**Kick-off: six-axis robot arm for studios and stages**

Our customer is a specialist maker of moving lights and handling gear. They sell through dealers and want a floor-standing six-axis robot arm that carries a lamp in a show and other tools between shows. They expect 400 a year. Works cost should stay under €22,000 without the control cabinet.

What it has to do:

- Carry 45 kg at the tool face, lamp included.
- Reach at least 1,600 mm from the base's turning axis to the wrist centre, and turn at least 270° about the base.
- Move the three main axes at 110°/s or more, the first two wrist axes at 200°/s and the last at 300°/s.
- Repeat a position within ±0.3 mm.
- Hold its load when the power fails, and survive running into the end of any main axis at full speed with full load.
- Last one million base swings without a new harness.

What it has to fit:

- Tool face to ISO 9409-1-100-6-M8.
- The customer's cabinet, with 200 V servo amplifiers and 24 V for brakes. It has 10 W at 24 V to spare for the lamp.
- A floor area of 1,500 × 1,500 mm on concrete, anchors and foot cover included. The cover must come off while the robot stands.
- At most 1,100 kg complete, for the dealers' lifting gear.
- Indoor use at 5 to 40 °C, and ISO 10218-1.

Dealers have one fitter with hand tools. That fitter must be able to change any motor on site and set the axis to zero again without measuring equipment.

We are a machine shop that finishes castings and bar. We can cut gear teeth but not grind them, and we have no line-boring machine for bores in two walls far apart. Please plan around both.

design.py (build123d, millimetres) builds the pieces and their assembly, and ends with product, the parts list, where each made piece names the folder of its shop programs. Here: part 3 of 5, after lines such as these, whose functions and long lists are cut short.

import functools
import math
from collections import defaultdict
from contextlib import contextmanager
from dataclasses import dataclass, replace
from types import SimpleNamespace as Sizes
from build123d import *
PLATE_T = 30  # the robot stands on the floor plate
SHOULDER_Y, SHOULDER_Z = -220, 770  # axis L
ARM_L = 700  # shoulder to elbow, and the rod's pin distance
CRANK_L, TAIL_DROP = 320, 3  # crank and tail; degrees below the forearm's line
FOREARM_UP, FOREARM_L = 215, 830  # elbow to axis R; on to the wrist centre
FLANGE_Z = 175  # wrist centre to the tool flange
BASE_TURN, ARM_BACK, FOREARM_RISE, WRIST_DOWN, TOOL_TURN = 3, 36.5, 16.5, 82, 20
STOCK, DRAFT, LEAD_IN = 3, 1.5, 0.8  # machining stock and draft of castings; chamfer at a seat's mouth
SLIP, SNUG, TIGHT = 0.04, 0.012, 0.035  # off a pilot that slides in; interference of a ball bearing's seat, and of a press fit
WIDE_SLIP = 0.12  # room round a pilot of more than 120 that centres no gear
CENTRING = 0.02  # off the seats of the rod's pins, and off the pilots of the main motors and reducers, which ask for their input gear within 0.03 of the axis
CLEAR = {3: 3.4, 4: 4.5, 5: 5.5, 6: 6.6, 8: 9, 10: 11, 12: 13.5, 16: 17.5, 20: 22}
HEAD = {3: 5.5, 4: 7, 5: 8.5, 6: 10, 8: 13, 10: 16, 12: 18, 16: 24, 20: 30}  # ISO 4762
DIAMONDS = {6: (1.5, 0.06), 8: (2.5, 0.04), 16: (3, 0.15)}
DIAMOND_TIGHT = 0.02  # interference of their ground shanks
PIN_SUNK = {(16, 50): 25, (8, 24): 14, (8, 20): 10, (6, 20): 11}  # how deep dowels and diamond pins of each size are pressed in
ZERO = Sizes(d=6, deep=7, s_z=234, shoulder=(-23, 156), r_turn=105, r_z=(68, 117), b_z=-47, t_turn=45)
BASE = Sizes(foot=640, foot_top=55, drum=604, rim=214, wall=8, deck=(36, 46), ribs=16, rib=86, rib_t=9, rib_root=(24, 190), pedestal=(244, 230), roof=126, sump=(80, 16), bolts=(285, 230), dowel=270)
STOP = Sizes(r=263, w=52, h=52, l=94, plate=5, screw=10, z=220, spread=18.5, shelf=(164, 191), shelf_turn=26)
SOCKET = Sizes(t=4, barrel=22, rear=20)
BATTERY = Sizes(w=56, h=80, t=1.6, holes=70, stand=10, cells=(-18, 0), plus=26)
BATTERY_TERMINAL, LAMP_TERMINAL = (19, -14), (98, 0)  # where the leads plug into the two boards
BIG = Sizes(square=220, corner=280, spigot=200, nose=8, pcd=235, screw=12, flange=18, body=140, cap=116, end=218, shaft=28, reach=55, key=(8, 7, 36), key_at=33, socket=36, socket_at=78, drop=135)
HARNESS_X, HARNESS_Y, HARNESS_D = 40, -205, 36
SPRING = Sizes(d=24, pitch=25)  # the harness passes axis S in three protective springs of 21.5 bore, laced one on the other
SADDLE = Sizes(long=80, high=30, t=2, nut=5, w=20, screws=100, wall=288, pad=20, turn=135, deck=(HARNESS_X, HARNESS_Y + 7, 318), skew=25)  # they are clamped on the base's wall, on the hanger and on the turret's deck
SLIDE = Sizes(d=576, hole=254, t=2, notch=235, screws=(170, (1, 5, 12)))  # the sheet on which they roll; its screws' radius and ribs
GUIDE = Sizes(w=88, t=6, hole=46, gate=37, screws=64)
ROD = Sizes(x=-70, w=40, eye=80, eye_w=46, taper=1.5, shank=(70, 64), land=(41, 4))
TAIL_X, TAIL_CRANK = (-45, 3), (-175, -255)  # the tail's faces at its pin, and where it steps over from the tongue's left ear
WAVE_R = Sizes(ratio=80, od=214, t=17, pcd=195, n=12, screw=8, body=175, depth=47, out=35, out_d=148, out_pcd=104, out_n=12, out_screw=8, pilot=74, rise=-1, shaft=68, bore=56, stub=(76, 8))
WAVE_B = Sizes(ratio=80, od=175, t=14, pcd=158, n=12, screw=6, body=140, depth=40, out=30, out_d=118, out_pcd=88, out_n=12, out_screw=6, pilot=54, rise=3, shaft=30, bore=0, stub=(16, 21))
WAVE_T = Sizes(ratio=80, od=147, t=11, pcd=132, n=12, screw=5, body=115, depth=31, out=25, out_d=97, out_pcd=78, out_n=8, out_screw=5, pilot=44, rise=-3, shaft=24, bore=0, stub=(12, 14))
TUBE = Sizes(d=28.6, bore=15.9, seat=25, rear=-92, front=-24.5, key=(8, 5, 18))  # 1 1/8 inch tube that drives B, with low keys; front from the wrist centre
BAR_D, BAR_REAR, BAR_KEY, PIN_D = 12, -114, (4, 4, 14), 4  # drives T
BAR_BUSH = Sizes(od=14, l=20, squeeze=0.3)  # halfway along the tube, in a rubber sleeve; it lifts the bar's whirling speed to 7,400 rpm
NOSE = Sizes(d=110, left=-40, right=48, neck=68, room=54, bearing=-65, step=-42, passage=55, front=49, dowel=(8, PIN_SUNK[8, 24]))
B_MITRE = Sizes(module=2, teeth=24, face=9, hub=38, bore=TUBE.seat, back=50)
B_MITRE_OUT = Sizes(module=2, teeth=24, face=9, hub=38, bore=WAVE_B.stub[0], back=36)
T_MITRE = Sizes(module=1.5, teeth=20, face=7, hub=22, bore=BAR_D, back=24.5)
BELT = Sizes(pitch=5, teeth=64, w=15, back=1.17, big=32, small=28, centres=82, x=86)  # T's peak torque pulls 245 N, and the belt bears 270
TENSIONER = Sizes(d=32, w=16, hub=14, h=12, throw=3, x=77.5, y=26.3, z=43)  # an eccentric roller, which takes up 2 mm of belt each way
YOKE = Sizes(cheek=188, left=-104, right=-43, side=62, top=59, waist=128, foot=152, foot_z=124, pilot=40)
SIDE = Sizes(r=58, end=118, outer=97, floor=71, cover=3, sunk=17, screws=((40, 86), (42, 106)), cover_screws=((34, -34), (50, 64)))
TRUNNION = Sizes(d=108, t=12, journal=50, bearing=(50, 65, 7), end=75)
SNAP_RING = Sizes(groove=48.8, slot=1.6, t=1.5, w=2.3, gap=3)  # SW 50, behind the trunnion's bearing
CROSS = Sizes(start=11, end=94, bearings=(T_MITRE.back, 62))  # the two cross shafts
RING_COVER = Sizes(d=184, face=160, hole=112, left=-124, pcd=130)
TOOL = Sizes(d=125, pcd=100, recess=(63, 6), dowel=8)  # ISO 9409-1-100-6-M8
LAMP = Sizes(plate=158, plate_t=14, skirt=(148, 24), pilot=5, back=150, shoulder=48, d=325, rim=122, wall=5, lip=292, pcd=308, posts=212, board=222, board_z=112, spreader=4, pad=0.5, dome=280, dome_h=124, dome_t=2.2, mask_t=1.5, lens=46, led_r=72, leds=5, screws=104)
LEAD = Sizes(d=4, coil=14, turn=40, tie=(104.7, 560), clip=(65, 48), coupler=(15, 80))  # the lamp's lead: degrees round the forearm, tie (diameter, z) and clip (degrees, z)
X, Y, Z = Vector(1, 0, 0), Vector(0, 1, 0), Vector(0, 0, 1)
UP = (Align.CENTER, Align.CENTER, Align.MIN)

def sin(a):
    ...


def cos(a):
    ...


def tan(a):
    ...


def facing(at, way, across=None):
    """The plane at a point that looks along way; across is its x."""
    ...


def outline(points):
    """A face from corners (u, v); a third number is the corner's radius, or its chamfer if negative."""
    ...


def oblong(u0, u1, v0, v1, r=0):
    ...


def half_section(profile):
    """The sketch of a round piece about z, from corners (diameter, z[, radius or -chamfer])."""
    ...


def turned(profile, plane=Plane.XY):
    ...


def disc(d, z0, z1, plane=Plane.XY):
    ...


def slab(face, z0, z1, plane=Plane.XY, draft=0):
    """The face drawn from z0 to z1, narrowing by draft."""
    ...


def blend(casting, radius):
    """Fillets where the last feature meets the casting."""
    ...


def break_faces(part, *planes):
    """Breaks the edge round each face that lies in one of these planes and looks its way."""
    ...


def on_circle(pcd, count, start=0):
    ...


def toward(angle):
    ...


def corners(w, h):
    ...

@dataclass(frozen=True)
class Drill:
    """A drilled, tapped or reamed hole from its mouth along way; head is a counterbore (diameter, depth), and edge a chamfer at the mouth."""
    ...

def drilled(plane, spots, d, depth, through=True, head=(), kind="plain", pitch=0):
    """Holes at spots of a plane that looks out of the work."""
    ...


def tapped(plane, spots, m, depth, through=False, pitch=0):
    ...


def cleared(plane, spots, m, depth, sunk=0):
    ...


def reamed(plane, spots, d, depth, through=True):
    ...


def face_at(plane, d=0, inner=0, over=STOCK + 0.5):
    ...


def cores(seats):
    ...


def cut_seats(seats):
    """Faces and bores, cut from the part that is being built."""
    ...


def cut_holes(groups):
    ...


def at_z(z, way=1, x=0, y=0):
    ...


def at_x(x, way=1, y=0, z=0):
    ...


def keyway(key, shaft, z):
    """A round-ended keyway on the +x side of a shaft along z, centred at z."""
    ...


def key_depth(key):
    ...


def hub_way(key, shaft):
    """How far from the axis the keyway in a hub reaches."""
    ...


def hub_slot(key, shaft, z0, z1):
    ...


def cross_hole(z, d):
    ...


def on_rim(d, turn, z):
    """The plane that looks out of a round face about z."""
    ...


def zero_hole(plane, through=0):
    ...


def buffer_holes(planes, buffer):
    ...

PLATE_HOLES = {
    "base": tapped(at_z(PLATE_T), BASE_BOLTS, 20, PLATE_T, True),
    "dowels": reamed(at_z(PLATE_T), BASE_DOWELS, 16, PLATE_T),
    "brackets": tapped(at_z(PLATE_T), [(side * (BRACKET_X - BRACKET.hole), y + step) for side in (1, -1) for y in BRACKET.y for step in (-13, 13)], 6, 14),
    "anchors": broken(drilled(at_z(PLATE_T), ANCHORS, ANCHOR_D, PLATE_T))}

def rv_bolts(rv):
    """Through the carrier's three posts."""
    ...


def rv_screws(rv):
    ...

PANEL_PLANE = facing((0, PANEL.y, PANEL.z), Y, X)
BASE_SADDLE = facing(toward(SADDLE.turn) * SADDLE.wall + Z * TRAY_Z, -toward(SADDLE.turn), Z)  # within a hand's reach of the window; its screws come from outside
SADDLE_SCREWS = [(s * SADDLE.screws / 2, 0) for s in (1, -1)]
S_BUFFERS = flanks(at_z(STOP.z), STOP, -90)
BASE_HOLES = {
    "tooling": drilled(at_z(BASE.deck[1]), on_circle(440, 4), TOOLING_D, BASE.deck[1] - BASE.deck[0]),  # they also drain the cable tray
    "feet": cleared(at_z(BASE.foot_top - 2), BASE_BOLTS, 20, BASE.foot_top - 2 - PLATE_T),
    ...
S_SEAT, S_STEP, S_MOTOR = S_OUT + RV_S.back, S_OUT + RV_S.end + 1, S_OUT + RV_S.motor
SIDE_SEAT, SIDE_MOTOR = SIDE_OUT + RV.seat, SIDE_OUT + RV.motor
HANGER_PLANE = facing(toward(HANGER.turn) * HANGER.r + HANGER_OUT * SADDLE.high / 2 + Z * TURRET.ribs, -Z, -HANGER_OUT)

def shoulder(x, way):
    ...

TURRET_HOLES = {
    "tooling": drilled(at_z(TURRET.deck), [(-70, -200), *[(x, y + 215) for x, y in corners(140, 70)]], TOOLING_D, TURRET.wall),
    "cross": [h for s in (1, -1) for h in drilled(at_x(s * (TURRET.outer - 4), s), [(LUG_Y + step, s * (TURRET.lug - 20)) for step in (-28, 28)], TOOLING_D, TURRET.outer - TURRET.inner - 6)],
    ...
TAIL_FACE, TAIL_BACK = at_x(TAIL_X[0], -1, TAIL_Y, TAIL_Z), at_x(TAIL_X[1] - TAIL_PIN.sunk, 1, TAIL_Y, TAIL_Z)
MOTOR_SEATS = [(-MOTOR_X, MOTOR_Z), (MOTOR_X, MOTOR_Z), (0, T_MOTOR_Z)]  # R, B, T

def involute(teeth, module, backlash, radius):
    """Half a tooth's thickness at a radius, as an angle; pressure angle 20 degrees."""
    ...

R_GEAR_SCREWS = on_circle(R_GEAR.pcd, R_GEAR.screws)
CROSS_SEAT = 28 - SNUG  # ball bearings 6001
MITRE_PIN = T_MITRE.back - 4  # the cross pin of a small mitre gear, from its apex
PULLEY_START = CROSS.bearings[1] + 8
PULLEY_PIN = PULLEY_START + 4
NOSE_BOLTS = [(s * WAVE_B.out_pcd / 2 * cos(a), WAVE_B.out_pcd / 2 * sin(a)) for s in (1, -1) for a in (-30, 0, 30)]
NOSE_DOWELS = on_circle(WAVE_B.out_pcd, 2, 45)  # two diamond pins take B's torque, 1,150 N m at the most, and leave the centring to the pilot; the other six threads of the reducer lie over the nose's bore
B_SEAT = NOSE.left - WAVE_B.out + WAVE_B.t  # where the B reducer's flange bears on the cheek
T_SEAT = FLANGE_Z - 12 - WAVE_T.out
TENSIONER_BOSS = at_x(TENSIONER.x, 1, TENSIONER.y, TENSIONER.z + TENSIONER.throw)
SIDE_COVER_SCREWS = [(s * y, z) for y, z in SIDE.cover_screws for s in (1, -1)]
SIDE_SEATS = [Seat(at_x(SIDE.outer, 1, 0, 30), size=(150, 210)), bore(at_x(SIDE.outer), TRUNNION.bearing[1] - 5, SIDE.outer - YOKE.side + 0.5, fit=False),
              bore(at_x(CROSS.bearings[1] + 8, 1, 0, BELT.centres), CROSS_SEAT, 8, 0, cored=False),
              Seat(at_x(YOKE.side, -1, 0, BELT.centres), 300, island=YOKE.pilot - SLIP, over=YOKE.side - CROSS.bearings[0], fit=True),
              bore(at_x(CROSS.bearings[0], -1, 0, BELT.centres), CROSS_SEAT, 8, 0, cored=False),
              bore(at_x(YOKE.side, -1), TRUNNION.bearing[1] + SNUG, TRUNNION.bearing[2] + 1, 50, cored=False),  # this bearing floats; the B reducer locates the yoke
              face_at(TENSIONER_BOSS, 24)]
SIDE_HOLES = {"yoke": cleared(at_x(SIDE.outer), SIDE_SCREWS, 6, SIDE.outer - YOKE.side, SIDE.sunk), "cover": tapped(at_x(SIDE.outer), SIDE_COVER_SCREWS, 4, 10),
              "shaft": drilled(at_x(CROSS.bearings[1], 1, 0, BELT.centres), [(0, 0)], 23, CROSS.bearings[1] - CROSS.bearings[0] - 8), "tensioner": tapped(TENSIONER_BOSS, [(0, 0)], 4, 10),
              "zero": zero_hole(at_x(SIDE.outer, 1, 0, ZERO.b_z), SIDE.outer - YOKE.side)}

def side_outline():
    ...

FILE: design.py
@functools.cache
def side_case_casting():
    plane = at_x(0)
    with BuildPart() as case:
        add(slab(side_outline(), SIDE.outer + STOCK, YOKE.side - STOCK, plane, DRAFT))
        add(turned([(0, YOKE.side), (YOKE.pilot + 8, YOKE.side), (YOKE.pilot + 5, CROSS.bearings[0] - STOCK), (0, CROSS.bearings[0] - STOCK)], at_x(0, 1, 0, BELT.centres)))
        add(slab(outline([(-37, -36, 28), (37, -36, 28), (27, BELT.centres + 28, 24), (-27, BELT.centres + 28, 24)]), SIDE.outer + STOCK, SIDE.floor - 1, plane, DRAFT), mode=Mode.SUBTRACT)  # belt room
        floor = SIDE.floor - 1 - TENSIONER.x
        add(turned([(0, floor), (TENSIONER.d + 9, floor), (TENSIONER.d + 10.5, SIDE.outer + STOCK - TENSIONER.x), (0, SIDE.outer + STOCK - TENSIONER.x)], TENSIONER_BOSS), mode=Mode.SUBTRACT)
        add(turned([(0, floor), (22, floor), (21, STOCK), (0, STOCK)], TENSIONER_BOSS))
        add(disc(TRUNNION.bearing[1] + 6, SIDE.floor - 2, SIDE.floor + 2, plane))  # shoulder for the trunnion's bearing
        add(cores(SIDE_SEATS), mode=Mode.SUBTRACT)
    return case.part


def make_side_case():
    with BuildPart() as case:
        add(side_case_casting())
        cut_seats(SIDE_SEATS)
        break_faces(case, at_x(SIDE.outer), at_x(YOKE.side, -1))
        cut_holes(SIDE_HOLES)
    return case.part


def make_side_cover():
    with BuildPart() as cover:
        extrude(side_outline(), amount=SIDE.cover)
        with Locations(*SIDE_COVER_SCREWS):
            Hole(CLEAR[4] / 2)
    return cover.part


# Trunnion, ring cover and tool flange: z along their own axes
TRUNNION_FACE = NOSE.right + TRUNNION.t
TRUNNION_PROFILE = [(CROSS_SEAT, CROSS.bearings[0], -0.5), (38, CROSS.bearings[0], -0.5), (38, NOSE.right - 10), (NOSE.room - SLIP, NOSE.right - 10, -0.8), (NOSE.room - SLIP, NOSE.right), (TRUNNION.d, NOSE.right, -0.5), (TRUNNION.d, TRUNNION_FACE, -1),
                    (55, TRUNNION_FACE), (55, YOKE.side + 0.5), (TRUNNION.journal + SNUG, YOKE.side + 0.5), (TRUNNION.journal + SNUG, TRUNNION.end, -0.5),
                    (CROSS_SEAT, TRUNNION.end, -0.5), (CROSS_SEAT, CROSS.bearings[1]), (23, CROSS.bearings[1]), (23, CROSS.bearings[0] + 8), (CROSS_SEAT, CROSS.bearings[0] + 8)]
RING_GROOVE = YOKE.side + 0.5 + TRUNNION.bearing[2]
TRUNNION_HOLES = {"bolts": cleared(at_z(TRUNNION_FACE), NOSE_BOLTS, 6, TRUNNION.t, 8), "zero": zero_hole(at_z(TRUNNION_FACE, 1, 0, ZERO.b_z))}


def trunnion_groove():
    return turned([(d, RING_GROOVE + z) for d, z in ((SNAP_RING.groove, 0), (TRUNNION.journal + 1, 0), (TRUNNION.journal + 1, SNAP_RING.slot), (SNAP_RING.groove, SNAP_RING.slot))])


def make_trunnion():
    with BuildPart() as trunnion:
        revolve(half_section(TRUNNION_PROFILE), Axis.Z)
        add(trunnion_groove(), mode=Mode.SUBTRACT)
        cut_holes(TRUNNION_HOLES)
    return trunnion.part


B_END = B_SEAT - WAVE_B.t - WAVE_B.depth  # the B reducer's outer face, where the ring cover sits
RING_T, RING_SKIRT = B_END - RING_COVER.left, B_END - YOKE.left + 0.5
RING_PROFILE = [(RING_COVER.hole, 0, -0.5), (WAVE_B.body + 0.2, 0), (WAVE_B.body + 0.2, RING_SKIRT, -0.5), (RING_COVER.d, RING_SKIRT, -0.5), (RING_COVER.d, 1, -1), (RING_COVER.face + 4, 1), (RING_COVER.face, RING_T, -1.5), (RING_COVER.hole, RING_T, -2)]
RING_HOLES = {"reducer": cleared(at_z(RING_T), on_circle(RING_COVER.pcd, 4, 45), 4, RING_T, 5)}


def make_ring_cover():
    with BuildPart() as cover:
        revolve(half_section(RING_PROFILE), Axis.Z)
        cut_holes(RING_HOLES)
    return cover.part


TOOL_T = FLANGE_Z - T_SEAT - WAVE_T.out
TOOL_PROFILE = [(0, WAVE_T.rise + 0.5), (WAVE_T.pilot - SLIP, WAVE_T.rise + 0.5, -0.5), (WAVE_T.pilot - SLIP, 0), (TOOL.d, 0, -0.5), (TOOL.d, TOOL_T, -1), (TOOL.recess[0], TOOL_T, -0.8), (TOOL.recess[0], TOOL_T - TOOL.recess[1]), (0, TOOL_T - TOOL.recess[1])]
TOOL_HOLES = {"reducer": cleared(at_z(TOOL_T), on_circle(WAVE_T.out_pcd, WAVE_T.out_n, 22.5), WAVE_T.out_screw, TOOL_T, 6),
              "tool": tapped(at_z(TOOL_T), on_circle(TOOL.pcd, 6, 30), 8, TOOL_T, True), "dowel": reamed(at_z(TOOL_T), [(TOOL.pcd / 2, 0)], TOOL.dowel, TOOL_T),
              "zero": zero_hole(on_rim(TOOL.d, ZERO.t_turn, TOOL_T / 2))}


def make_tool_flange():
    with BuildPart() as flange:
        revolve(half_section(TOOL_PROFILE), Axis.Z)
        cut_holes(TOOL_HOLES)
    return flange.part


# ================================================================ lamp
LAMP_SCREWS = on_circle(LAMP.screws + 16, 4, 45)
# A smooth drum over the T reducer's screws, on which the lamp's lead winds
LAMP_PLATE_PROFILE = [(0, -LAMP.pilot), (TOOL.recess[0] - SLIP, -LAMP.pilot, -LEAD_IN), (TOOL.recess[0] - SLIP, 0), (LAMP.skirt[0], 0), (LAMP.skirt[0], -LAMP.skirt[1], -0.5),
                      (LAMP.plate, -LAMP.skirt[1], -2), (LAMP.plate, LAMP.plate_t, -2), (0, LAMP.plate_t)]
LAMP_PLATE_HOLES = {"flange": cleared(at_z(LAMP.plate_t), on_circle(TOOL.pcd, 6, 30), 8, LAMP.plate_t, 8.5), "dowel": reamed(at_z(0, -1), [(TOOL.pcd / 2, 0)], TOOL.dowel, LAMP.plate_t),
                    "lamp": tapped(at_z(LAMP.plate_t), LAMP_SCREWS, 6, LAMP.plate_t, True)}


def make_lamp_plate():
    with BuildPart() as plate:
        revolve(half_section(LAMP_PLATE_PROFILE), Axis.Z)
        cut_holes(LAMP_PLATE_HOLES)
    return plate.part


LAMP_POSTS, DOME_SCREWS = on_circle(LAMP.posts - 12, 5, 126), on_circle(LAMP.pcd, 4, 45)
LAMP_FLOOR, POST_TOP = LAMP.plate_t + 8, LAMP.board_z - LAMP.pad - LAMP.spreader
LAMP_INLET = facing((112, 0, LAMP.plate_t + 12), -Z)
LAMP_SEATS = [face_at(at_z(LAMP.plate_t, -1), LAMP.back + 12), face_at(at_z(LAMP.rim), LAMP.d + 8, LAMP.lip - 24), *[face_at(at_z(POST_TOP, 1, x, y), 22) for x, y in LAMP_POSTS]]
LAMP_HOLES = {"plate": cleared(at_z(LAMP_FLOOR), LAMP_SCREWS, 6, LAMP_FLOOR - LAMP.plate_t), "board": tapped(at_z(POST_TOP), LAMP_POSTS, 4, 12), "dome": tapped(at_z(LAMP.rim), DOME_SCREWS, 4, 10),
              "socket": tapped(LAMP_INLET, [(0, 0)], 12, 24, True, 1.5)}

@functools.cache
def lamp_housing_casting():
    back, rim, inside = LAMP.plate_t - STOCK, LAMP.rim + STOCK, LAMP.d - 2 * LAMP.wall
    outside = [(LAMP.back, back), (LAMP.back + 4, LAMP.plate_t + 2), (LAMP.d - 4, LAMP.shoulder, 6), (LAMP.d, rim)]
    with BuildPart() as bowl:
        revolve(half_section([(0, back), *outside, (inside, rim), (inside - 4, LAMP.shoulder + LAMP.wall, 4), (LAMP.back, LAMP_FLOOR, 20), (0, LAMP_FLOOR)]), Axis.Z)
        for x, y in LAMP_POSTS:
            add(turned([(0, LAMP_FLOOR), (19, LAMP_FLOOR), (14, POST_TOP + STOCK), (0, POST_TOP + STOCK)], at_z(0, 1, x, y)))
            blend(bowl, 4)
        for x, y in DOME_SCREWS:
            add(turned([(0, LAMP.shoulder - 4), (15, LAMP.shoulder - 4), (12, rim), (0, rim)], at_z(0, 1, x, y)))
        add(turned([(0, back), *outside, (0, rim)]), mode=Mode.INTERSECT)
        add(turned([(0, 0), (25, 0), (26, -10), (25, -24), (0, -24)], LAMP_INLET))
        blend(bowl, 3)
    return bowl.part


def make_lamp_housing():
    with BuildPart() as housing:
        add(lamp_housing_casting())
        cut_seats(LAMP_SEATS)
        cut_holes(LAMP_HOLES)
    return housing.part


DOME_HOLES = {"housing": drilled(at_z(LAMP.dome_t), DOME_SCREWS, 5, LAMP.dome_t)}  # wide, so that the acrylic can grow


def dome_form(inset, foot, brim):
    """The dome's outside (inset 0) or inside, standing on a brim."""
    r, h = LAMP.dome / 2, LAMP.dome_h
    radius = (r * r + h * h) / (2 * h)
    with BuildPart() as form:
        with Locations((0, 0, h - radius)):
            Sphere(radius - inset)
        split(bisect_by=Plane.XY.offset(foot))
        add(disc(brim, foot, LAMP.dome_t - inset))
    return form.part


def make_lamp_dome():
    with BuildPart() as dome:
        add(dome_form(0, 0, LAMP.d - 3))
        add(dome_form(LAMP.dome_t, -1, LAMP.d + 10), mode=Mode.SUBTRACT)
        cut_holes(DOME_HOLES)
    return dome.part


LEDS = [(0, 0)] + on_circle(2 * LAMP.led_r, LAMP.leds, 90)


def make_lens_plate():
    with BuildPart() as plate:
        with BuildSketch():
            Circle(LAMP.d / 2 - 1.5)
            with Locations(*LEDS):
                Circle(LAMP.lens / 2 + 0.5, mode=Mode.SUBTRACT)
            with Locations(*DOME_SCREWS):
                Circle(CLEAR[4] / 2, mode=Mode.SUBTRACT)
        extrude(amount=LAMP.mask_t)
    return plate.part


def spreader_outline():
    """As large as the board, with a window for its plug."""
    with BuildSketch() as sketch:
        Circle(LAMP.board / 2)
        with Locations(*LAMP_POSTS):
            Circle(CLEAR[4] / 2, mode=Mode.SUBTRACT)
        with Locations(LAMP_TERMINAL):
            RectangleRounded(14, 18, 3, mode=Mode.SUBTRACT)
    return sketch.sketch


def make_heat_spreader():
    with BuildPart() as spreader:
        extrude(spreader_outline(), amount=LAMP.spreader)
    return spreader.part


def make_lamp_board():
    with BuildPart() as board:
        Cylinder(LAMP.board / 2, 1.6, align=UP)
        with Locations(*LAMP_POSTS):
            Hole(4.3 / 2)
    return board.part


# ================================================================ diamond pins, whose heads are sized to their joints
def diamond_pin_profile(d, length):
    shank, head, step = d + DIAMOND_TIGHT, d - DIAMONDS[d][1], PIN_SUNK[d, length]
    return [(0, 0), (shank, 0, -d / 12), (shank, step), (head, step), (head, length, -d / 12), (0, length)]


def diamond_outline(d):
    """Four flats that leave the two lands."""
    land, under = DIAMONDS[d]
    tip = math.sqrt((d - under) ** 2 - land ** 2) / 2 + land / 2 / tan(30)
    return outline([(tip * tan(30), 0), (0, tip), (-tip * tan(30), 0), (0, -tip)])


def make_diamond_pin(d, length):
    """A round shank that is pressed in, and a head that bears along y alone."""
    with BuildPart() as pin:
        revolve(half_section(diamond_pin_profile(d, length)), Axis.Z)
        with BuildSketch(at_z(length)):
            Circle(d)
            add(diamond_outline(d), mode=Mode.SUBTRACT)
        extrude(amount=PIN_SUNK[d, length] - length, mode=Mode.SUBTRACT)
    return pin.part


# ================================================================ bought parts
def built(*solids, less=()):
    with BuildPart() as part:
        add(list(solids))
        if less:
            add([cut.solid() if isinstance(cut, Drill) else cut for cut in less], mode=Mode.SUBTRACT)
    return part.part


def ring(od, bore_d, z0, z1, edge=0):
    return turned([(bore_d, z0, -edge), (od, z0, -edge), (od, z1, -edge), (bore_d, z1, -edge)])


def hex_socket(flats, z0, z1):
    return slab(outline(on_circle(flats / cos(30), 6)), z0, z1)


def threads(holes):
    return [{"male": False, "d": h.d, "pitch": h.pitch, "from": list(h.at), "to": list(h.at + h.way * h.depth)} for h in holes]


def male(d, pitch, start, end):
    return {"male": True, "d": d, "pitch": pitch, "from": list(start), "to": list(end)}


def make_screw(m, length):  # ISO 4762
    flats = {3: 2.5, 4: 3, 5: 4, 6: 5, 8: 6, 10: 8, 12: 10, 16: 14, 20: 17}[m]
    return built(turned([(0, -length), (m, -length, -min(0.6, m / 8)), (m, 0), (HEAD[m], 0), (HEAD[m], m, -m / 10), (0, m)]), less=[hex_socket(flats, 0.45 * m, m)])


def make_set_screw(m, length, flats):  # ISO 4026, and the DIN 906 plug
    return built(turned([(0, -length), (m, -length, -0.6), (m, 0), (0, 0)]), less=[hex_socket(flats, -length / 2, 0)])


def make_dowel(d, length):
    return built(turned([(0, 0), (d, 0, -d / 12), (d, length, -d / 12), (0, length)]))


def make_spring_pin(length):
    with BuildPart() as pin:
        with Locations((0, 0, -length / 2)):
            Cylinder(PIN_D / 2, length)
            chamfer(pin.edges().filter_by(GeomType.CIRCLE), 0.75, 0.4)
            Cylinder(PIN_D / 2 - 0.8, length, mode=Mode.SUBTRACT)
        with Locations((0, -PIN_D / 2, -length / 2)):
            Box(0.48, PIN_D, length, mode=Mode.SUBTRACT)
    return pin.part


def make_washer(od, bore_d, t):
    return built(ring(od, bore_d, 0, t))


def make_lock_nut():  # ISO 7040 M5
    return built(hex_socket(8, 0, 4.7), turned([(0, 4.7), (7.5, 4.7), (7.5, 6.2, -0.5), (0, 6.2)]), less=[disc(5, 0, 6.2)])


def make_earth_terminal():
    """The wire leaves along x."""
    barrel = at_x(0, 1, 0, 2.8)
    return built(disc(9.5, 0, 1), slab(oblong(0, 8.1, -2.4, 2.4), 0, 1), disc(5.6, 7.5, 8.3, barrel), disc(6.7, 8.3, 21.8, barrel), less=[disc(5.3, 0, 1), disc(5.6, 13.7, 21.8, barrel)])


def make_key(key):
    """Lying along z on the +x side; its underside is at x = 0."""
    w, h, length = key
    return built(slab(oblong(-w / 2, w / 2, -length / 2, length / 2, w / 2), 0, h, Plane.YZ))


def make_standoff():
    return built(hex_socket(5.5, 0, BATTERY.stand), less=[disc(3, 0, BATTERY.stand)])


def make_plain_ring(d, od, w, outer):
    """One ring of a small sealed ball bearing."""
    split_d, lip = d + 0.32 * (od - d), d + 0.72 * (od - d)
    return built(ring(od, lip, 0, w, 0.3), ring(lip, split_d + 0.4, 0.3, w - 0.3)) if outer else built(ring(split_d, d, 0, w))


def make_ball_ring(d, od, w, outer):
    """The outer ring of an open ball bearing, or its inner ring with the balls."""
    pitch, ball = (d + od) / 2, min(0.28 * (od - d), 0.6 * w)
    if outer:
        return built(ring(od, pitch + 0.6 * ball, 0, w, 0.3), less=[Solid.make_torus(pitch / 2, ball / 2 + 0.03, at_z(w / 2))])
    return built(ring(pitch - 0.6 * ball, d, 0, w, 0.3), *[Solid.make_sphere(ball / 2, at_z(w / 2, 1, x, y)) for x, y in on_circle(pitch, 16)])


def make_taper_ring(size, outer):
    """The cup of a taper roller bearing, its back on z = 0; or the cone with its rollers."""
    small, large = size.d + 0.55 * (size.od - size.d), size.d + 0.85 * (size.od - size.d)
    if outer:
        return built(turned([(small, 0), (size.od, 0, -0.6), (size.od, size.cup), (large, size.cup)]))
    back = size.d + 0.5 * (size.od - size.d)
    return built(turned([(size.d, 0), (small - 3, 0), (small - 0.1 + (large - small) * 1.5 / size.cup, 1.5), (large - 0.1, size.cup), (large - 1.5, size.t - 1.5), (back, size.t - 1.5), (back, size.t), (size.d, size.t, -0.6)]))


def make_bar_bush():
    return built(ring(BAR_BUSH.od, BAR_D + SLIP, 0, BAR_BUSH.l, 0.3))


def make_bar_bush_sleeve():
    return built(turned([(BAR_BUSH.od, 0), (TUBE.bore + BAR_BUSH.squeeze, 0, -0.6), (TUBE.bore + BAR_BUSH.squeeze, BAR_BUSH.l, -0.6), (BAR_BUSH.od, BAR_BUSH.l)]))


def make_grease_nipple():
    head = turned([(0, 3), (6, 3), (4.9, 4.4), (4.9, 5.8), (6.5, 6.8), (6.5, 7.9), (3.2, 10.5), (0, 10.5)])
    return built(turned([(0, -5.5), (6, -5.5, -0.6), (6, 0), (0, 0)]), Rot(0, 0, 30) * hex_socket(7, 0, 3), head, less=[disc(2.5, -5.5, 3)])


def make_shaft_seal(d, od, w):
    lip = d + 0.35 * (od - d)
    return built(turned([(d + 3, w), (od, w, -0.5), (od, 0, -0.5), (od - 3.5, 0), (od - 3.5, w - 2), (lip, w - 2), (lip, 1), (d + 2, 1), (d, 2.5)]))


def make_sealing_cap():
    return built(turned([(0, 5), (NOSE.passage - 5, 5), (NOSE.passage - 5, 0), (NOSE.passage, 0, -0.5), (NOSE.passage, 7, -0.5), (0, 7)]))


def make_o_ring(rv):
    return built(Solid.make_torus(rv.pilot / 2 - 1, 1.5))


def make_grommet():
    t = GUIDE.t
    return built(turned([(HARNESS_D + 1, -4, 1), (GUIDE.hole + 10, -4, 2), (GUIDE.hole + 10, 0), (GUIDE.hole, 0), (GUIDE.hole, t), (GUIDE.hole + 10, t), (GUIDE.hole + 10, t + 14, 5), (HARNESS_D + 1, t + 14, 1)]),
                 less=[slab(oblong(-0.25, 0.25, 0, GUIDE.hole), -4, t + 14)])


# ---------------------------------------------------------------- cycloidal reducer (teeth and ring pins not drawn)
RV_O_RING = 5  # from the case's end
INPUT_GEAR = Sizes(d=20, teeth=(-80, -63), planets=(-77, -67), hub=42, top=-11)  # z from the motor's flange


def rv_levels(rv):
    """Where the planets lie, where the two discs begin, and the faces of the main bearings between which they run."""
    low, high = (rv.motor + z for z in INPUT_GEAR.planets)
    return (low, high), (low - 1 - rv.disc, high + 1), (low - 2 - rv.disc, high + 2 + rv.disc)


def rv_cranks(rv):
    return on_circle(2 * rv.crank_r, 3)


def rv_posts(rv, play, z0, z1):
    wall, last = 8.5 + play, toward(rv.bolts[-1]) * rv.bolt_r
    return [Rot(0, 0, turn) * slab(oblong(last.X - wall, rv.bolt_r + wall, -last.Y - wall, last.Y + wall, 9), z0, z1) for turn in (60, 180, 300)]


def make_rv_case(rv):
    pilot, race, pins, (low, high), groove = rv.pilot - CENTRING, rv.out + 24.1, rv.out + 14, rv_levels(rv)[2], rv.end - RV_O_RING
    body = turned([(race, rv.front), (pilot, rv.front, -1), (pilot, rv.seat), (rv.flange, rv.seat, -0.5), (rv.flange, rv.back, -0.5), (pilot, rv.back), (pilot, rv.end, -1), (race, rv.end), (race, high), (pins, high), (pins, low), (race, low)])
    return built(body, less=[*cleared(at_z(rv.back), rv_screws(rv), 10, rv.back - rv.seat - 0.5), ring(rv.flange, rv.pilot - 4.8, groove - 2.1, groove + 2.1)])


def make_rv_carrier(rv):
    low, high = rv_levels(rv)[2]
    flanges = [turned([(rv.port, 0), (rv.out - SLIP, 0, -1), (rv.out - SLIP, low), (rv.port, low)]), ring(rv.out - SLIP, INPUT_GEAR.hub + 4, high, rv.carrier)]
    seats = [disc(30, z0, z1, at_z(0, 1, x, y)) for x, y in rv_cranks(rv) for z0, z1 in ((6, low), (high, rv.carrier))]
    return built(*flanges, *rv_posts(rv, 0, low, high), less=[*seats, *cleared(at_z(rv.carrier), rv_bolts(rv), 12, rv.carrier)])


def make_rv_bearing(rv):
    d, w = rv.out, rv.bearing - 0.1
    return built(turned([(d - SLIP, 0), (d + 10, 0), (d + 10, 2), (d + 15, 2), (d + 15, 0), (d + 24, 0), (d + 24, w), (d + 15, w), (d + 15, w - 2), (d + 10, w - 2), (d + 10, w), (d - SLIP, w)]))


def make_rv_disc(rv):
    return built(disc(rv.out + 11, 0, rv.disc), less=[disc(INPUT_GEAR.hub + 4, 0, rv.disc), *[disc(30, 0, rv.disc, at_z(0, 1, x, y)) for x, y in rv_cranks(rv)], *rv_posts(rv, 2, 0, rv.disc)])


def make_rv_crankshaft(rv):
    return built(disc(30, 6, rv.carrier - 2), disc(2 * rv.crank_r - INPUT_GEAR.d - 0.4, *rv_levels(rv)[0]))


def make_rv_input_gear():
    d, hub, (tip_z, root_z), top = INPUT_GEAR.d, INPUT_GEAR.hub, INPUT_GEAR.teeth, INPUT_GEAR.top
    body = turned([(CLEAR[6], tip_z), (d, tip_z, -0.5), (d, root_z), (hub, root_z, -1), (hub, top, -1), (BIG.shaft, top, -0.5), (BIG.shaft, -BIG.reach), (CLEAR[6], -BIG.reach)])
    return built(body, less=[hub_slot(BIG.key, BIG.shaft, -BIG.reach, top)])


# ---------------------------------------------------------------- AC servo motor: flange face on z = 0, shaft toward -z, sockets toward -y
def servo_rooms(m):
    """Stator's diameter and where it lies, the rotor's diameter, and where the brake stands."""
    return 0.86 * m.square, (m.flange + 4, 0.68 * m.body), 0.5 * m.square, (0.72 * m.body, m.body - 8)


def servo_sockets(m):
    """Planes of the power and the encoder socket, looking out, with their thread diameters."""
    power = facing((0, -0.49 * m.square, m.socket_at), -Y)
    if m is BIG:
        return (power, m.socket), (facing((0, 18 - m.drop, m.body + 34), -Z), 20)
    return (power, m.socket), (facing((0, -m.drop + 18, m.end - 20), -Y), 20)


def make_servo_frame(m):
    half, diagonal = 0.49 * m.square, 0.6 * m.square
    octagon = lambda h, cut, r: outline([(a * u, b * v, r) for a, b in ((1, 1), (-1, 1), (-1, -1), (1, -1)) for u, v in [(h, cut * 2 ** 0.5 - h), (cut * 2 ** 0.5 - h, h)][::a * b]])
    stator_d, _, _, brake = servo_rooms(m)
    with BuildPart() as frame:
        with BuildSketch():
            Rectangle(m.square, m.square)
            Circle(m.corner / 2, mode=Mode.INTERSECT)
        extrude(amount=m.flange)
        add(turned([(0, -m.nose), (m.spigot - (CENTRING if m is BIG else SLIP), -m.nose, -0.5), (m.spigot - (CENTRING if m is BIG else SLIP), 0), (0, 0)]))
        add(slab(octagon(half, diagonal, 4), m.flange, 0.78 * m.body))
        add(slab(octagon(m.square / 2, diagonal + 1, 4), 0.78 * m.body, 0.88 * m.body))  # rear shield
        loft([Pos(0, 0, 0.88 * m.body) * octagon(m.square / 2, diagonal + 1, 4), Pos(0, 0, m.body) * octagon(half - 0.05 * m.square, diagonal - 0.05 * m.square, 4)], ruled=True)
        add([Rot(0, 0, turn) * slab(oblong(m.pcd / 2 - m.screw, m.square, -m.screw, m.screw, 0.9 * m.screw), m.flange, m.body) for turn in (45, 135, 225, 315)], mode=Mode.SUBTRACT)  # room for the key
        add(turned([(0, m.body), (m.cap + 4, m.body), (m.cap, m.end, 6), (0.6 * m.cap, m.end), (0.6 * m.cap, m.end - 1), (0, m.end - 1)]))  # encoder cap
        if m is BIG:
            add(slab(outline([(0, m.body + 34), (-m.drop, m.body + 34, 3), (-m.drop, m.end - 3, 22), (0, m.end - 3)]), -26, 26, Plane.YZ))
            for k in range(8):  # tie bolts
                add(disc(12, 0.88 * m.body, m.body + 2, at_z(0, 1, *on_circle(0.8 * m.square, 8, 22.5)[k])))
        else:
            add(slab(oblong(-14, 14, 18 - m.drop, 0, 2), m.end - 36, m.end - 5))
        for plane, d in servo_sockets(m):
            add([slab(oblong(-0.62 * d, 0.62 * d, -0.62 * d, 0.62 * d, 3), -4, 3, plane) if d > 20 else disc(d + 4, -1, 3, plane), disc(d, 3, 16, plane)])
        add([disc(stator_d, m.flange + 2, brake[1] + 1), disc(m.cap - 10, brake[1], m.end - 6)], mode=Mode.SUBTRACT)
        add([disc(m.shaft + 2.1, -m.nose, m.flange + 2)], mode=Mode.SUBTRACT)
        add([h.solid() for h in cleared(at_z(m.flange), on_circle(m.pcd, 4, 45), m.screw, m.flange - 0.5)], mode=Mode.SUBTRACT)
    return frame.part


def make_servo_stator(m):
    d, (z0, z1), rotor, _ = servo_rooms(m)
    head = 0.18 * (z1 - z0)  # the windings' heads
    return built(turned([(rotor + 6, z0, 3), (0.9 * d, z0, 3), (0.9 * d, z0 + head), (d, z0 + head), (d, z1 - head), (0.9 * d, z1 - head), (0.9 * d, z1, 3), (rotor + 6, z1, 3), (rotor + 6, z1 - head), (rotor + 1, z1 - head), (rotor + 1, z0 + head), (rotor + 6, z0 + head)]))


def make_servo_brake(m):
    d, _, _, (z0, z1) = servo_rooms(m)
    return built(ring(0.8 * d, m.shaft + 2.1, z0 + 4.2, z1 + 1))


def make_servo_encoder(m):
    return built(turned([(0, m.end - 6), (m.cap - 14, m.end - 6), (m.cap - 14, m.body + 12), (m.cap - 22, m.body + 12), (m.cap - 22, m.end - 22), (0, m.end - 22)]))


def rotor_holes(m):
    return tapped(at_z(-m.reach, -1), [(0, 0)], 6, 19) if m is BIG else []


def make_servo_rotor(m):
    d, (z0, z1), rotor, brake = servo_rooms(m)
    head, journal, code = 0.18 * (z1 - z0), m.shaft + 2, m.end - 26
    body = turned([(0, -m.reach), (m.shaft - 0.01, -m.reach, -0.8), (m.shaft - 0.01, -m.nose - 1), (journal, -m.nose - 1), (journal, m.flange + 2.1), (journal + 10, m.flange + 2.1), (journal + 10, z0 + head), (rotor, z0 + head), (rotor, z1 - head), (journal, z1 - head),
                   (journal, brake[0]), (0.7 * d, brake[0]), (0.7 * d, brake[0] + 4), (journal, brake[0] + 4), (journal, m.body + 2), (10, m.body + 2), (10, code), (m.cap - 26, code), (m.cap - 26, code + 2), (0, code + 2)])
    return built(body, less=[keyway(m.key, m.shaft, -m.key_at), *rotor_holes(m)])


PLUG_L = {57: 86, 44: 76, 38: 72, 36: 72, 24: 48, 20: 30}
PLUG_CABLE = {57: 24, 44: 20, 38: 18, 36: 18, 24: 10, 20: 7}


def make_plug(d):
    """A round plug whose nut screws onto a socket of thread d; z from the nut's face."""
    length, cable = PLUG_L[d], PLUG_CABLE[d]
    return built(turned([(d, 0), (d + 7, 0, -1), (d + 7, 17, -1), (d + 2, 17), (d + 2, 0.75 * length, 2), (cable + 8, 0.85 * length), (cable + 8, length, -1), (cable + 1, length), (cable + 1, length - 8), (0, length - 8), (0, 12), (d, 12)]))


def make_base_socket(socket):
    half = socket.flange / 2
    return built(slab(oblong(-half, half, -half, half, 5), 0, SOCKET.t), disc(socket.d, -SOCKET.rear, SOCKET.barrel), less=cleared(at_z(SOCKET.t), corners(socket.screws, socket.screws), 4, SOCKET.t))


LAMP_PLUG = Sizes(foot=4, grip=9, elbow=19, l=30)


def make_lamp_socket():
    return built(disc(12, -8, LAMP_PLUG.foot + LAMP_PLUG.grip), hex_socket(15, 0, LAMP_PLUG.foot - 1))


def make_lamp_plug():
    """An angled plug, z from its nut's face; the lead leaves along y."""
    outlet = facing((0, 0, LAMP_PLUG.elbow), Y)
    nut = turned([(12, 0), (15, 0, -0.5), (15, 12, -0.5), (13, 12), (13, LAMP_PLUG.elbow + 6.5, 3), (0, LAMP_PLUG.elbow + 6.5), (0, LAMP_PLUG.grip), (12, LAMP_PLUG.grip)])
    return built(nut, turned([(0, 0), (11, 0), (8, LAMP_PLUG.l), (0, LAMP_PLUG.l)], outlet), less=[disc(LEAD.d + 1, LAMP_PLUG.l - 8, LAMP_PLUG.l, outlet)])


def make_lead_coupler():
    """A plug and a socket, screwed together; they lie along z."""
    d, half = LEAD.coupler[0], LEAD.coupler[1] / 2
    end = [(0, half - 8), (LEAD.d + 1, half - 8), (LEAD.d + 1, half), (9, half), (d, half - 16)]
    return built(turned(end + [(u, -z) for u, z in end[::-1]]))


def make_thermal_pad():
    with BuildPart() as pad:
        extrude(spreader_outline(), amount=LAMP.pad)
    return pad.part


def make_lens():
    return built(turned([(18, 0), (24, 0), (LAMP.lens, 24), (LAMP.lens, 27, -0.5), (0, 27), (0, 8), (18, 8)]))


TIE_EYE = (LEAD.tie[0] + LEAD.d) / 2 + 0.2
LEAD_CLIP = Sizes(d=LEAD.d, w=10, t=1.2, screw=10, end=15, hole=4.4)
COUPLER_CLIP = Sizes(d=LEAD.coupler[0], w=12, t=1.2, screw=15, end=20, hole=4.4)
HARNESS_CLIP = Sizes(d=HARNESS_D, w=15, t=0.8, screw=28, end=36, hole=6.6)


def make_lead_tie():
    d, eye = LEAD.tie[0], at_z(0, 1, TIE_EYE)
    return built(disc(d + 2.6, 0, 4.8), disc(LEAD.d + 3.2, 0, 4.8, eye), less=[disc(d, 0, 4.8), disc(LEAD.d + 0.6, 0, 4.8, eye)])


def clip_legs(clip):
    return 2 * clip.t + 0.2


def make_p_clip(clip):
    """Its screw stands on the origin; the lead runs along y."""
    eye = facing((-clip.screw, 0, clip.d / 2 + clip.t), Y)
    end, half, top = clip.end - clip.screw, clip.w / 2, clip_legs(clip)
    legs = slab(outline([(-clip.screw, -half), (end, -half, 4), (end, half, 4), (-clip.screw, half)]), 0, top)
    gap = slab(oblong(1 - clip.screw, end, -half, half), clip.t, top - clip.t)
    return built(legs, disc(clip.d + 2 * clip.t, -half, half, eye), less=[disc(clip.d, -half, half, eye), gap, disc(clip.hole, 0, top)])


def make_snap_ring():
    od = SNAP_RING.groove + 2 * SNAP_RING.w
    return built(ring(od, SNAP_RING.groove, 0, SNAP_RING.t), less=[slab(oblong(0, od, -SNAP_RING.gap / 2, SNAP_RING.gap / 2), 0, SNAP_RING.t)])


SADDLE_NUTS = tapped(at_z(0, -1), SADDLE_SCREWS, 6, SADDLE.t + SADDLE.nut, True)


def make_saddle(nuts=False):
    half, foot, t = SADDLE.long / 2, SADDLE.screws / 2 + 9, SADDLE.t
    right = [(half, SADDLE.high, 14), (half, 0, 2 + t), (foot, 0), (foot, t), (half + t, t, 2), (half + t, SADDLE.high + t, 14 + t)]
    strap = slab(outline(right + [(-u, *rest) for u, *rest in right[::-1]]), -SADDLE.w / 2, SADDLE.w / 2, Plane.XZ)
    if nuts:
        return built(strap, *[Pos(*spot) * hex_socket(10, t, t + SADDLE.nut) for spot in SADDLE_SCREWS], less=SADDLE_NUTS)
    return built(strap, less=cleared(at_z(t), SADDLE_SCREWS, 6, t))


def make_saddle_insert():
    """Split rubber that grips the three springs."""
    block = oblong(-SADDLE.long / 2, SADDLE.long / 2, -SADDLE.high / 2, SADDLE.high / 2, 14)
    return built(slab(block, -SADDLE.w / 2, SADDLE.w / 2, Plane.XZ), less=[disc(SPRING.d, -SADDLE.w, SADDLE.w, facing((k * SPRING.pitch, 0, 0), Y)) for k in (-1, 0, 1)])


def make_buffer(buffer):
    """A block bonded to a steel plate, with its screw sunk down to the plate."""
    block = slab(oblong(-buffer.h / 2, buffer.h / 2, -buffer.w / 2, buffer.w / 2, 3), 0, buffer.l)
    return built(block, less=drilled(at_z(buffer.l), [(0, 0)], CLEAR[buffer.screw], buffer.l, head=(HEAD[buffer.screw] + 1, buffer.l - buffer.plate)))


# ---------------------------------------------------------------- strain wave units (teeth not drawn)
def wave_holes(w):
    return {"output": tapped(at_z(w.out), on_circle(w.out_pcd, w.out_n, 22.5 * (w is WAVE_T)), w.out_screw, 1.5 * w.out_screw, True),
            "input": tapped(at_z(-w.depth - w.stub[1], -1), R_GEAR_SCREWS, 4, 4.5, True) if w.bore else [],
            "dowels": reamed(at_z(w.out), NOSE_DOWELS, NOSE.dowel[0], 11, False) if w is WAVE_B else [],
            "cover": tapped(at_z(-w.depth, -1), on_circle(RING_COVER.pcd, 4, 45), 4, 10, True) if w is WAVE_B else []}


def make_r_housing():
    w, low = WAVE_R, -WAVE_R.depth
    shell = turned([(w.shaft + 0.9, low), (w.body, low, -0.8), (w.body, 0), (w.od, 0), (w.od, w.t), (w.body, w.t), (w.body, w.out - 1, -0.8), (w.out_d + 0.9, w.out - 1), (w.out_d + 0.9, 2), (w.shaft + 0.9, 2)])
    cover = [ring(w.body + 2, w.body - 0.8, 0.8 * low, 0.8 * low + 0.5), *[disc(0.07 * w.body, low, low + 2, at_z(0, 1, x, y)) for x, y in on_circle(0.86 * w.body, 6, 30)]]
    return built(shell, less=[*cover, *[disc(CLEAR[w.screw], 0, w.t, at_z(0, 1, x, y)) for x, y in on_circle(w.pcd, w.n)]])


def make_r_output():
    w = WAVE_R
    return built(turned([(w.shaft + 0.9, 2.3), (w.out_d, 2.3, -0.5), (w.out_d, w.out, -0.5), (w.pilot, w.out), (w.pilot, w.out + w.rise), (w.shaft + 0.9, w.out + w.rise)]), less=wave_holes(w)["output"])


def make_r_input():
    w, (stub, reach), low = WAVE_R, WAVE_R.stub, -WAVE_R.depth
    return built(turned([(w.bore, low - reach), (stub, low - reach), (stub, low - 0.4), (w.shaft, low - 0.4), (w.shaft, w.out + 1, -0.5), (w.bore, w.out + 1, -0.5)]), less=wave_holes(w)["input"])


def make_wave_housing(w):
    body, low = w.body - (WIDE_SLIP if w.body > 120 else SLIP), -w.depth
    centre = [(0, low + 5), (0, low)] if w is WAVE_B else [(w.shaft + 0.1, low + 5), (w.shaft + 0.1, low)]
    shell = turned([(body, low, -0.8), (body, 0), (w.od, 0, -0.5), (w.od, w.t, -0.5), (body, w.t), (body, w.out - 1, -0.8), (w.out_d + 0.1, w.out - 1), (w.out_d + 0.1, 2), (0.76 * w.body, 2), (0.76 * w.body, low + 5), *centre])
    return built(shell, less=[*cleared(at_z(w.t), on_circle(w.pcd, w.n), w.screw, w.t - 0.5), *wave_holes(w)["cover"]])


def make_wave_output(w):
    """The output on its crossed roller bearing, with the flexspline's cup."""
    cup, hole, low = 0.76 * w.body - 0.6, w.shaft + 0.1, 8 - w.depth
    pilot = [(w.pilot - SLIP * (w.rise > 0), w.out), (w.pilot - SLIP * (w.rise > 0), w.out + w.rise, -0.5 * (w.rise > 0))]
    centre = [(0, w.out + w.rise), (0, 8), (hole, 8)] if w is WAVE_T else [(hole, w.out + w.rise)]
    return built(turned([(w.out_d, 2.1), (w.out_d, w.out, -0.5), *pilot, *centre, (hole, 2.1), (cup - 3, 2.1), (cup - 3, low), (cup, low), (cup, 2.1)]), less=wave_holes(w)["output"] + wave_holes(w)["dowels"])


def make_wave_input(w):
    """The input shaft with its wave generator."""
    cam, low, (stub, reach) = 0.76 * w.body - 4, -w.depth, w.stub
    generator = [(w.shaft, low + 5.1), (w.shaft + 8, low + 5.1), (w.shaft + 8, low + 9), (cam, low + 9), (cam, low + 21), (w.shaft, low + 21)]
    if w is WAVE_B:
        return built(turned([(0, low + 5.1), *generator[1:], (w.shaft, w.out + 4), (stub, w.out + 4), (stub, w.out + reach, -0.5), (0, w.out + reach)]), less=cross_hole(w.out - NOSE.left - B_MITRE_OUT.back + 5, stub))
    return built(turned([(0, low - reach), (stub, low - reach, -0.5), (stub, low - 0.5), (w.shaft, low - 0.5), *generator, (w.shaft, 7), (0, 7)]), less=cross_hole(BELT.centres + MITRE_PIN - T_SEAT, stub))


# ---------------------------------------------------------------- mitre gears, belt and pulleys
MITRE_SET = facing((B_MITRE.hub / 2, 0, B_MITRE.back - 10), X)


def mitre_holes(g):
    if g is B_MITRE:
        return tapped(MITRE_SET, [(0, 0)], 5, g.hub / 2 - hub_way(TUBE.key, g.bore), True)
    return cross_hole(g.back - (4 if g is T_MITRE else 5), g.hub)


def make_mitre_gear(g):
    """Apex at the origin, gear on +z; one tooth points along x."""
    r, m, c = g.teeth * g.module / 2, g.module, cos(45)
    virtual, toe = g.teeth / c, 1 - g.face * c / r
    cone = lambda h: (r + h * c, r - h * c)  # radius and z of a point on the back cone, h above the pitch line
    top, foot = cone(m), cone(-1.9 * m)
    blank = turned([(g.bore, foot[1] * toe), (2 * foot[0] * toe, foot[1] * toe), (2 * top[0] * toe, top[1] * toe), (2 * top[0], top[1]), (2 * foot[0], foot[1]), (g.hub, foot[1]),
                    (g.hub, g.back - 0.5), (1.33 * g.bore, g.back - 0.5), (1.33 * g.bore, g.back), (g.bore, g.back)])
    flank = [(cone(h * m), involute(virtual, m, 0.12, r / c + h * m) / c) for h in (-1.25, -0.8, -0.4, 0, 0.4, 0.8, 1.2)]
    rays = [(radius / z, a) for (radius, z), a in flank] + [(radius / z, 360 / g.teeth - a) for (radius, z), a in flank[::-1]]
    gap = Solid.make_loft([Wire.make_polygon([(z * slope * cos(a), z * slope * sin(a), z) for slope, a in rays]) for z in (0.5 * r, 1.25 * r)], True)
    way = [hub_slot(TUBE.key, g.bore, 0, g.back)] if g is B_MITRE else []
    return built(built(blank, less=[Rot(0, 0, 360 * k / g.teeth) * gap for k in range(g.teeth)]), less=way + mitre_holes(g))


# The belt goes clockwise round the large pulley, the small one and the back of the tensioner: centre and pitch radius of each
BELT_WHEELS = [(Vector(0, 0), BELT.big * BELT.pitch / math.tau), (Vector(BELT.centres, 0), BELT.small * BELT.pitch / math.tau), (Vector(TENSIONER.z, -TENSIONER.y), -TENSIONER.d / 2 - BELT.back)]
UPPER_SHAFT_TURN = 180 + 180 / T_MITRE.teeth - WRIST_DOWN  # as the belt sees it


def belt_run(k):
    """From wheel k to the next: the angle at which the run looks outward, and its length."""
    (a, ra), (b, rb) = BELT_WHEELS[k % 3], BELT_WHEELS[(k + 1) % 3]
    span = b - a
    return math.degrees(math.atan2(span.Y, span.X) + math.acos((ra - rb) / span.length)), math.sqrt(span.length ** 2 - (ra - rb) ** 2)


def belt_wrap(k):
    """How much belt lies on the wheel at the end of run k."""
    r = BELT_WHEELS[(k + 1) % 3][1]
    return abs(r) * math.radians(math.copysign(1, r) * (belt_run(k)[0] - belt_run(k + 1)[0]) % 360)


def on_belt(s, h):
    """The point s along the belt from the top of the large pulley, and h outside its pitch line."""
    for k in range(3):
        (normal, run), (centre, r) = belt_run(k), BELT_WHEELS[(k + 1) % 3]
        s -= run
        if s < belt_wrap(k) or k == 2:
            return centre + toward(normal - math.degrees(max(s, 0) / r)) * (r + h) + toward(normal - 90) * min(s, 0)
        s -= belt_wrap(k)


def make_belt():
    half = [(0.58, -2.5), (1.07, -2.2), (1.44, -1.5), (1.8, -0.57)]
    inside = [on_belt((k + 0.5) * BELT.pitch + u, h) for k in range(BELT.teeth) for u, h in [(-u, h) for u, h in half[::-1]] + half]
    with BuildPart() as belt:
        with BuildSketch():
            with BuildLine():
                s = 0
                for k in range(3):
                    run, wrap = belt_run(k)[1], belt_wrap(k)
                    Line(on_belt(s, BELT.back), on_belt(s + run, BELT.back))
                    ThreePointArc(*[on_belt(s + run + share * wrap, BELT.back) for share in (0, 0.5, 1)])
                    s += run + wrap
            make_face()
            Polygon(*inside[::-1], align=None, mode=Mode.SUBTRACT)
        extrude(amount=BELT.w / 2, both=True)
    return belt.part


def make_tensioner_hub():
    return built(disc(TENSIONER.hub, 0, TENSIONER.h), less=[disc(CLEAR[4], 0, TENSIONER.h, at_z(0, 1, TENSIONER.throw)), Pos(-3.5, 0, 0) * hex_socket(3, TENSIONER.h - 4, TENSIONER.h)])


def make_tensioner_roller():
    return built(ring(TENSIONER.d, TENSIONER.hub + 0.05, 0.5, TENSIONER.w + 0.5, 0.5), less=[disc(TENSIONER.hub + 4, TENSIONER.h, TENSIONER.w + 0.5)])


def make_pulley(teeth):
    """Only the small one has flanges; the belt slides onto the large one from the side."""
    r, (normal, run) = teeth * BELT.pitch / math.tau, belt_run(0)
    top, start, z0, z1 = 2 * (r - 0.57), PULLEY_START, BELT.x - BELT.w / 2 - 0.5, BELT.x + BELT.w / 2 + 0.5
    phase = normal + (180 / teeth - UPPER_SHAFT_TURN if teeth == BELT.big else math.degrees((run - BELT.pitch / 2) / r))
    rim = [(22, z0), (top, z0), (top, z1), (BAR_D, z1)] if teeth == BELT.big else [(22, z0 - 1), (top + 5, z0 - 1), (top + 5, z0), (top, z0), (top, z1), (top + 5, z1), (top + 5, z1 + 1), (BAR_D, z1 + 1)]
    blank = turned([(BAR_D, start), (16, start), (16, start + 0.5), (22, start + 0.5), *rim])
    groove = slab(outline([(r, -1.7), (r, 1.7), (r - 2.73, 1.52, 1.4), (r - 2.73, -1.52, 1.4)]), z0, z1)
    return built(blank, less=[*[Rot(0, 0, phase + 360 * k / teeth) * groove for k in range(teeth)], *cross_hole(PULLEY_PIN, 22)])


ORIGIN = Location()
BASE_AT = Rot(0, 0, BASE_TURN)
SHOULDER_AT = Pos(0, SHOULDER_Y, SHOULDER_Z)
ARM_AT = SHOULDER_AT * Rot(-ARM_BACK, 0, 0)
CRANK_AT = SHOULDER_AT * Rot(-FOREARM_RISE - TAIL_DROP, 0, 0)
ROD_AT = Pos((CRANK_AT * Pos(ROD.x, CRANK_L, 0)).position) * Rot(-ARM_BACK, 0, 0)
UPPER_AT = Pos((ARM_AT * Pos(0, 0, ARM_L)).position) * Rot(90 - FOREARM_RISE, 0, 0) * Pos(0, FOREARM_UP, 0)
NOSE_AT = UPPER_AT * Pos(0, 0, FOREARM_L)
WRIST_AT = NOSE_AT * Rot(WRIST_DOWN, 0, 0)
TOOL_AT = WRIST_AT * Rot(0, 0, TOOL_TURN)
LAMP_AT = TOOL_AT * Pos(0, 0, FLANGE_Z)


def point(frame, *local):
    return [round(v, 3) for v in (frame * Pos(*local)).position]


def way(frame, local=Z):
    return [round(v, 6) for v in (frame * Pos(local)).position - frame.position]


def on(frame, plane):
    return frame * Location(plane)


# ================================================================ the fitter's list: every copy, its body, its joins and its step
# Screws are class 12.9 and go in with threadlocker; the faces and threads round the grease rooms get liquid gasket; neither is drawn
places, bodies, joins, benches, screw_sizes = defaultdict(list), defaultdict(list), [], [[]], set()


def copy(piece, place, body):
    places[piece].append(place)
    bodies[body].append(name := f"{piece}-{len(places[piece])}")
    return name


def step(names, source=None, travel=0, **more):
    benches[-1].append({"put": names, **({"from": source, "travel": travel} if source else {}), **more})


def fit(piece, place, body, source=None, travel=0, join=(), **more):
    name = copy(piece, place, body)
    step([name], source, travel, **more)
    joins.extend([name, other, how] for other, how in join)
    return name


@contextmanager
def bench(name, source=None, travel=0, **more):
    """What is built aside and then brought in as one."""
    benches.append([])
    yield
    steps = benches.pop()
    benches[-1].append({"group": name, "steps": steps})
    step(["@" + name], source, travel, **more)


def screws(length, holes, frame, body, grip, sideways=0, path=None):
    """Socket cap screws into tapped holes, through grip of what they hold; they come in straight, sideways from so far outside their circle, or along a path."""
    m, out = holes[0].d, Vector(way(frame, -holes[0].way))
    screw_sizes.add((m, length))
    names = [copy(f"Screw M{m}x{length}", on(frame, facing(h.at - h.way * grip, -h.way)), body) for h in holes]
    if path:
        return step(names, path=path)
    if not sideways:
        return step(names, list(out), length + 2)
    for name, h in zip(names, holes):
        step([name], path=[list(out * (length + 2)), list(Vector(way(frame, Vector(h.at.X, h.at.Y).normalized())) * sideways)])


def plugs(holes, frame, body, sunk=-0.5):
    for h in holes:
        fit("Grease plug", on(frame, facing(h.at + h.way * sunk, -h.way)), body, way(frame, -h.way), 12 + sunk)


def dowels(pieces, holes, frame, body, work, sunk, travel):
    """One piece to each hole; a diamond pin's relief looks toward the middle of the pattern."""
    for piece, h in zip(pieces, holes):
        fit(piece, on(frame, facing(h.at + h.way * sunk, -h.way, h.at - h.way * h.at.dot(h.way))), body, way(frame, -h.way), travel, [(work, "press")])


def bearing(kind, place, outer_body, inner_body, source, travel):
    rings = [copy(f"Bearing {kind} outer ring", place, outer_body), copy(f"Bearing {kind} inner ring", place, inner_body)]
    step(rings, source, travel)
    return rings


def pressed(*pairs):
    joins.extend([a, b, "press"] for a, b in pairs)


def cross_pin(frame, z, body, *held, length=20):
    return fit(f"Spring pin 4x{length}", on(frame, facing((0, length / 2, z), Y)), body, way(frame, Y), length + 15, [(name, "press") for name in held])


def nipples(holes, frame, body):
    for h in holes:
        fit("Grease nipple", on(frame, facing(h.at, -h.way)), body, way(frame, -h.way), 8)


def buffers(piece, size, planes, frame, body, length):
    for plane in planes:
        fit(piece, on(frame, plane), body, way(frame, plane.z_dir), 5)
    for h in buffer_holes(planes, size):
        screws(length, [h], frame, body, size.plate, path=[way(frame, -h.way * (size.l + length))])


def saddle(piece, place, body, *path):
    step([copy(piece, place, body), copy(f"{piece} insert", place * Pos(0, 0, SADDLE.high / 2), body)], path=list(path))


def meshing(turn, teeth, line, other_teeth):
    """Where the other gear has a tooth, if this one has one at turn; line points from this one to the other."""
    return line + 180 + (180 + teeth * (line - turn)) / other_teeth

def key(piece, size, shaft_d, frame, z, body, shaft):
    return fit(piece, frame * Pos(shaft_d / 2 - key_depth(size), 0, z), body, way(frame, X), 12, [(shaft, "press")])


def reducer(rv, case_at, carrier_at, case_body, out_body, source=None, travel=0):
    _, discs, (low, high) = rv_levels(rv)
    parts = [copy(f"{rv.name} case", case_at, case_body), copy(f"{rv.name} carrier", carrier_at, out_body),
             *[copy(f"{rv.name} main bearing", carrier_at * Pos(0, 0, z + 0.05), out_body) for z in (low - rv.bearing, high)],
             *[copy(f"{rv.name} cycloid disc", carrier_at * Pos(0, 0, z), out_body) for z in discs],
             *[copy(f"{rv.name} crankshaft", carrier_at * Pos(x, y, 0), out_body) for x, y in rv_cranks(rv)]]
    with bench(f"{rv.name} {len(places[f'{rv.name} case'])}", source, travel):
        step(parts)
        fit(f"O-ring {rv.pilot - 5}", case_at * Pos(0, 0, rv.end - RV_O_RING), case_body, in_place="opened")  # stretched over the pilot
    return parts


def servo(kind, size, frame_at, rotor_at, body, rotor_body, source=None, travel=0):
    """Frame, rotor, stator, brake and encoder come as one unit; the key is fitted next."""
    parts = [copy(f"{kind} motor frame", frame_at, body), copy(f"{kind} motor rotor", rotor_at, rotor_body), *[copy(f"{kind} motor {part}", frame_at, body) for part in ("stator", "brake", "encoder")]]
    step(parts, source, travel)
    return parts


plug_ends = {}


def servo_plugs(axis, size, frame_at, body):
    for lead, (plane, d) in zip(("power", "encoder"), servo_sockets(size)):
        place = on(frame_at, plane.offset(4))
        fit(f"Plug {d}", place, body, **({"path": [way(place, Z * 14), [60, 0, 0]]} if axis == "T" else {"source": way(place), "travel": 14}))
        plug_ends[axis, lead] = place * Pos(0, 0, PLUG_L[d] - 8)


def main_motor(axis, rv, frame_at, body, travel):
    with bench(f"{axis} motor", way(frame_at), travel):
        rotor = servo("Main", BIG, frame_at, frame_at, body, f"{axis} rotor")[1]
        key("Key 8x7x36", BIG.key, BIG.shaft, frame_at, -BIG.key_at, f"{axis} rotor", rotor)
        fit(f"{rv.name} input gear", frame_at, f"{axis} rotor", way(frame_at, -Z), 50)
        screws(40, rotor_holes(BIG), frame_at, f"{axis} rotor", -INPUT_GEAR.teeth[0] - BIG.reach)


def wave_unit(axis, place, out_place, in_place, body, out_body, source, travel):
    step([copy(f"{axis} reducer housing", place, body), copy(f"{axis} reducer output", out_place, out_body), copy(f"{axis} reducer input", in_place, f"{axis} input")], source, travel)


CRANK_PIVOT, TAIL_PIVOT = on(CRANK_AT, at_x(TAIL_X[0], -1, CRANK_L)), on(UPPER_AT, TAIL_FACE)
S_MOTOR_AT, L_MOTOR_AT, U_MOTOR_AT = Pos(0, 0, S_MOTOR) * Rot(0, 0, 180), Location(shoulder(SIDE_MOTOR, 1)), Location(shoulder(-SIDE_MOTOR, -1))
WRIST_MOTORS_AT = {axis: on(UPPER_AT, facing((x, 0, z), -Z, -X)) for axis, (x, z) in zip("RBT", MOTOR_SEATS)}
UPPER_SHAFT_AT = on(NOSE_AT, facing((0, 0, 0), X, -Z)) * Rot(0, 0, 180 / T_MITRE.teeth)
LOWER_SHAFT_AT = on(WRIST_AT, facing((0, 0, BELT.centres), X, Z))
PANEL_AT, HANGER_AT = on(BASE_AT, PANEL_PLANE), Location(HANGER_PLANE)
UPWARD, RIGHT, LEFT, FORWARD, REARWARD = [0, 0, 1], [1, 0, 0], [-1, 0, 0], way(UPPER_AT), way(UPPER_AT, -Z)

# ---------------------------------------------------------------- base and axis S
fit("Floor plate", BASE_AT, "base")
dowels(["Dowel 16x50", "Diamond pin 16x50"], PLATE_HOLES["dowels"], BASE_AT, "base", "Floor plate-1", PIN_SUNK[16, 50], 30)
fit("Base", BASE_AT, "base", UPWARD, 40)
screws(50, PLATE_HOLES["base"], BASE_AT, "base", BASE.foot_top - 2 - PLATE_T)
fit("Slide plate", BASE_AT * Pos(0, 0, BASE.rib), "base", UPWARD, 180)
screws(10, BASE_HOLES["slide plate"], BASE_AT, "base", SLIDE.t)
nipples(BASE_HOLES["nipple"], BASE_AT, "base")
saddle("Base clamp", on(BASE_AT, BASE_SADDLE), "base", way(BASE_AT, BASE_SADDLE.z_dir * 5), [0, 0, 150])
screws(30, SADDLE_NUTS, on(BASE_AT, BASE_SADDLE), "base", SADDLE.pad)
buffers("Stop buffer", STOP, S_BUFFERS, BASE_AT, "base", 20)
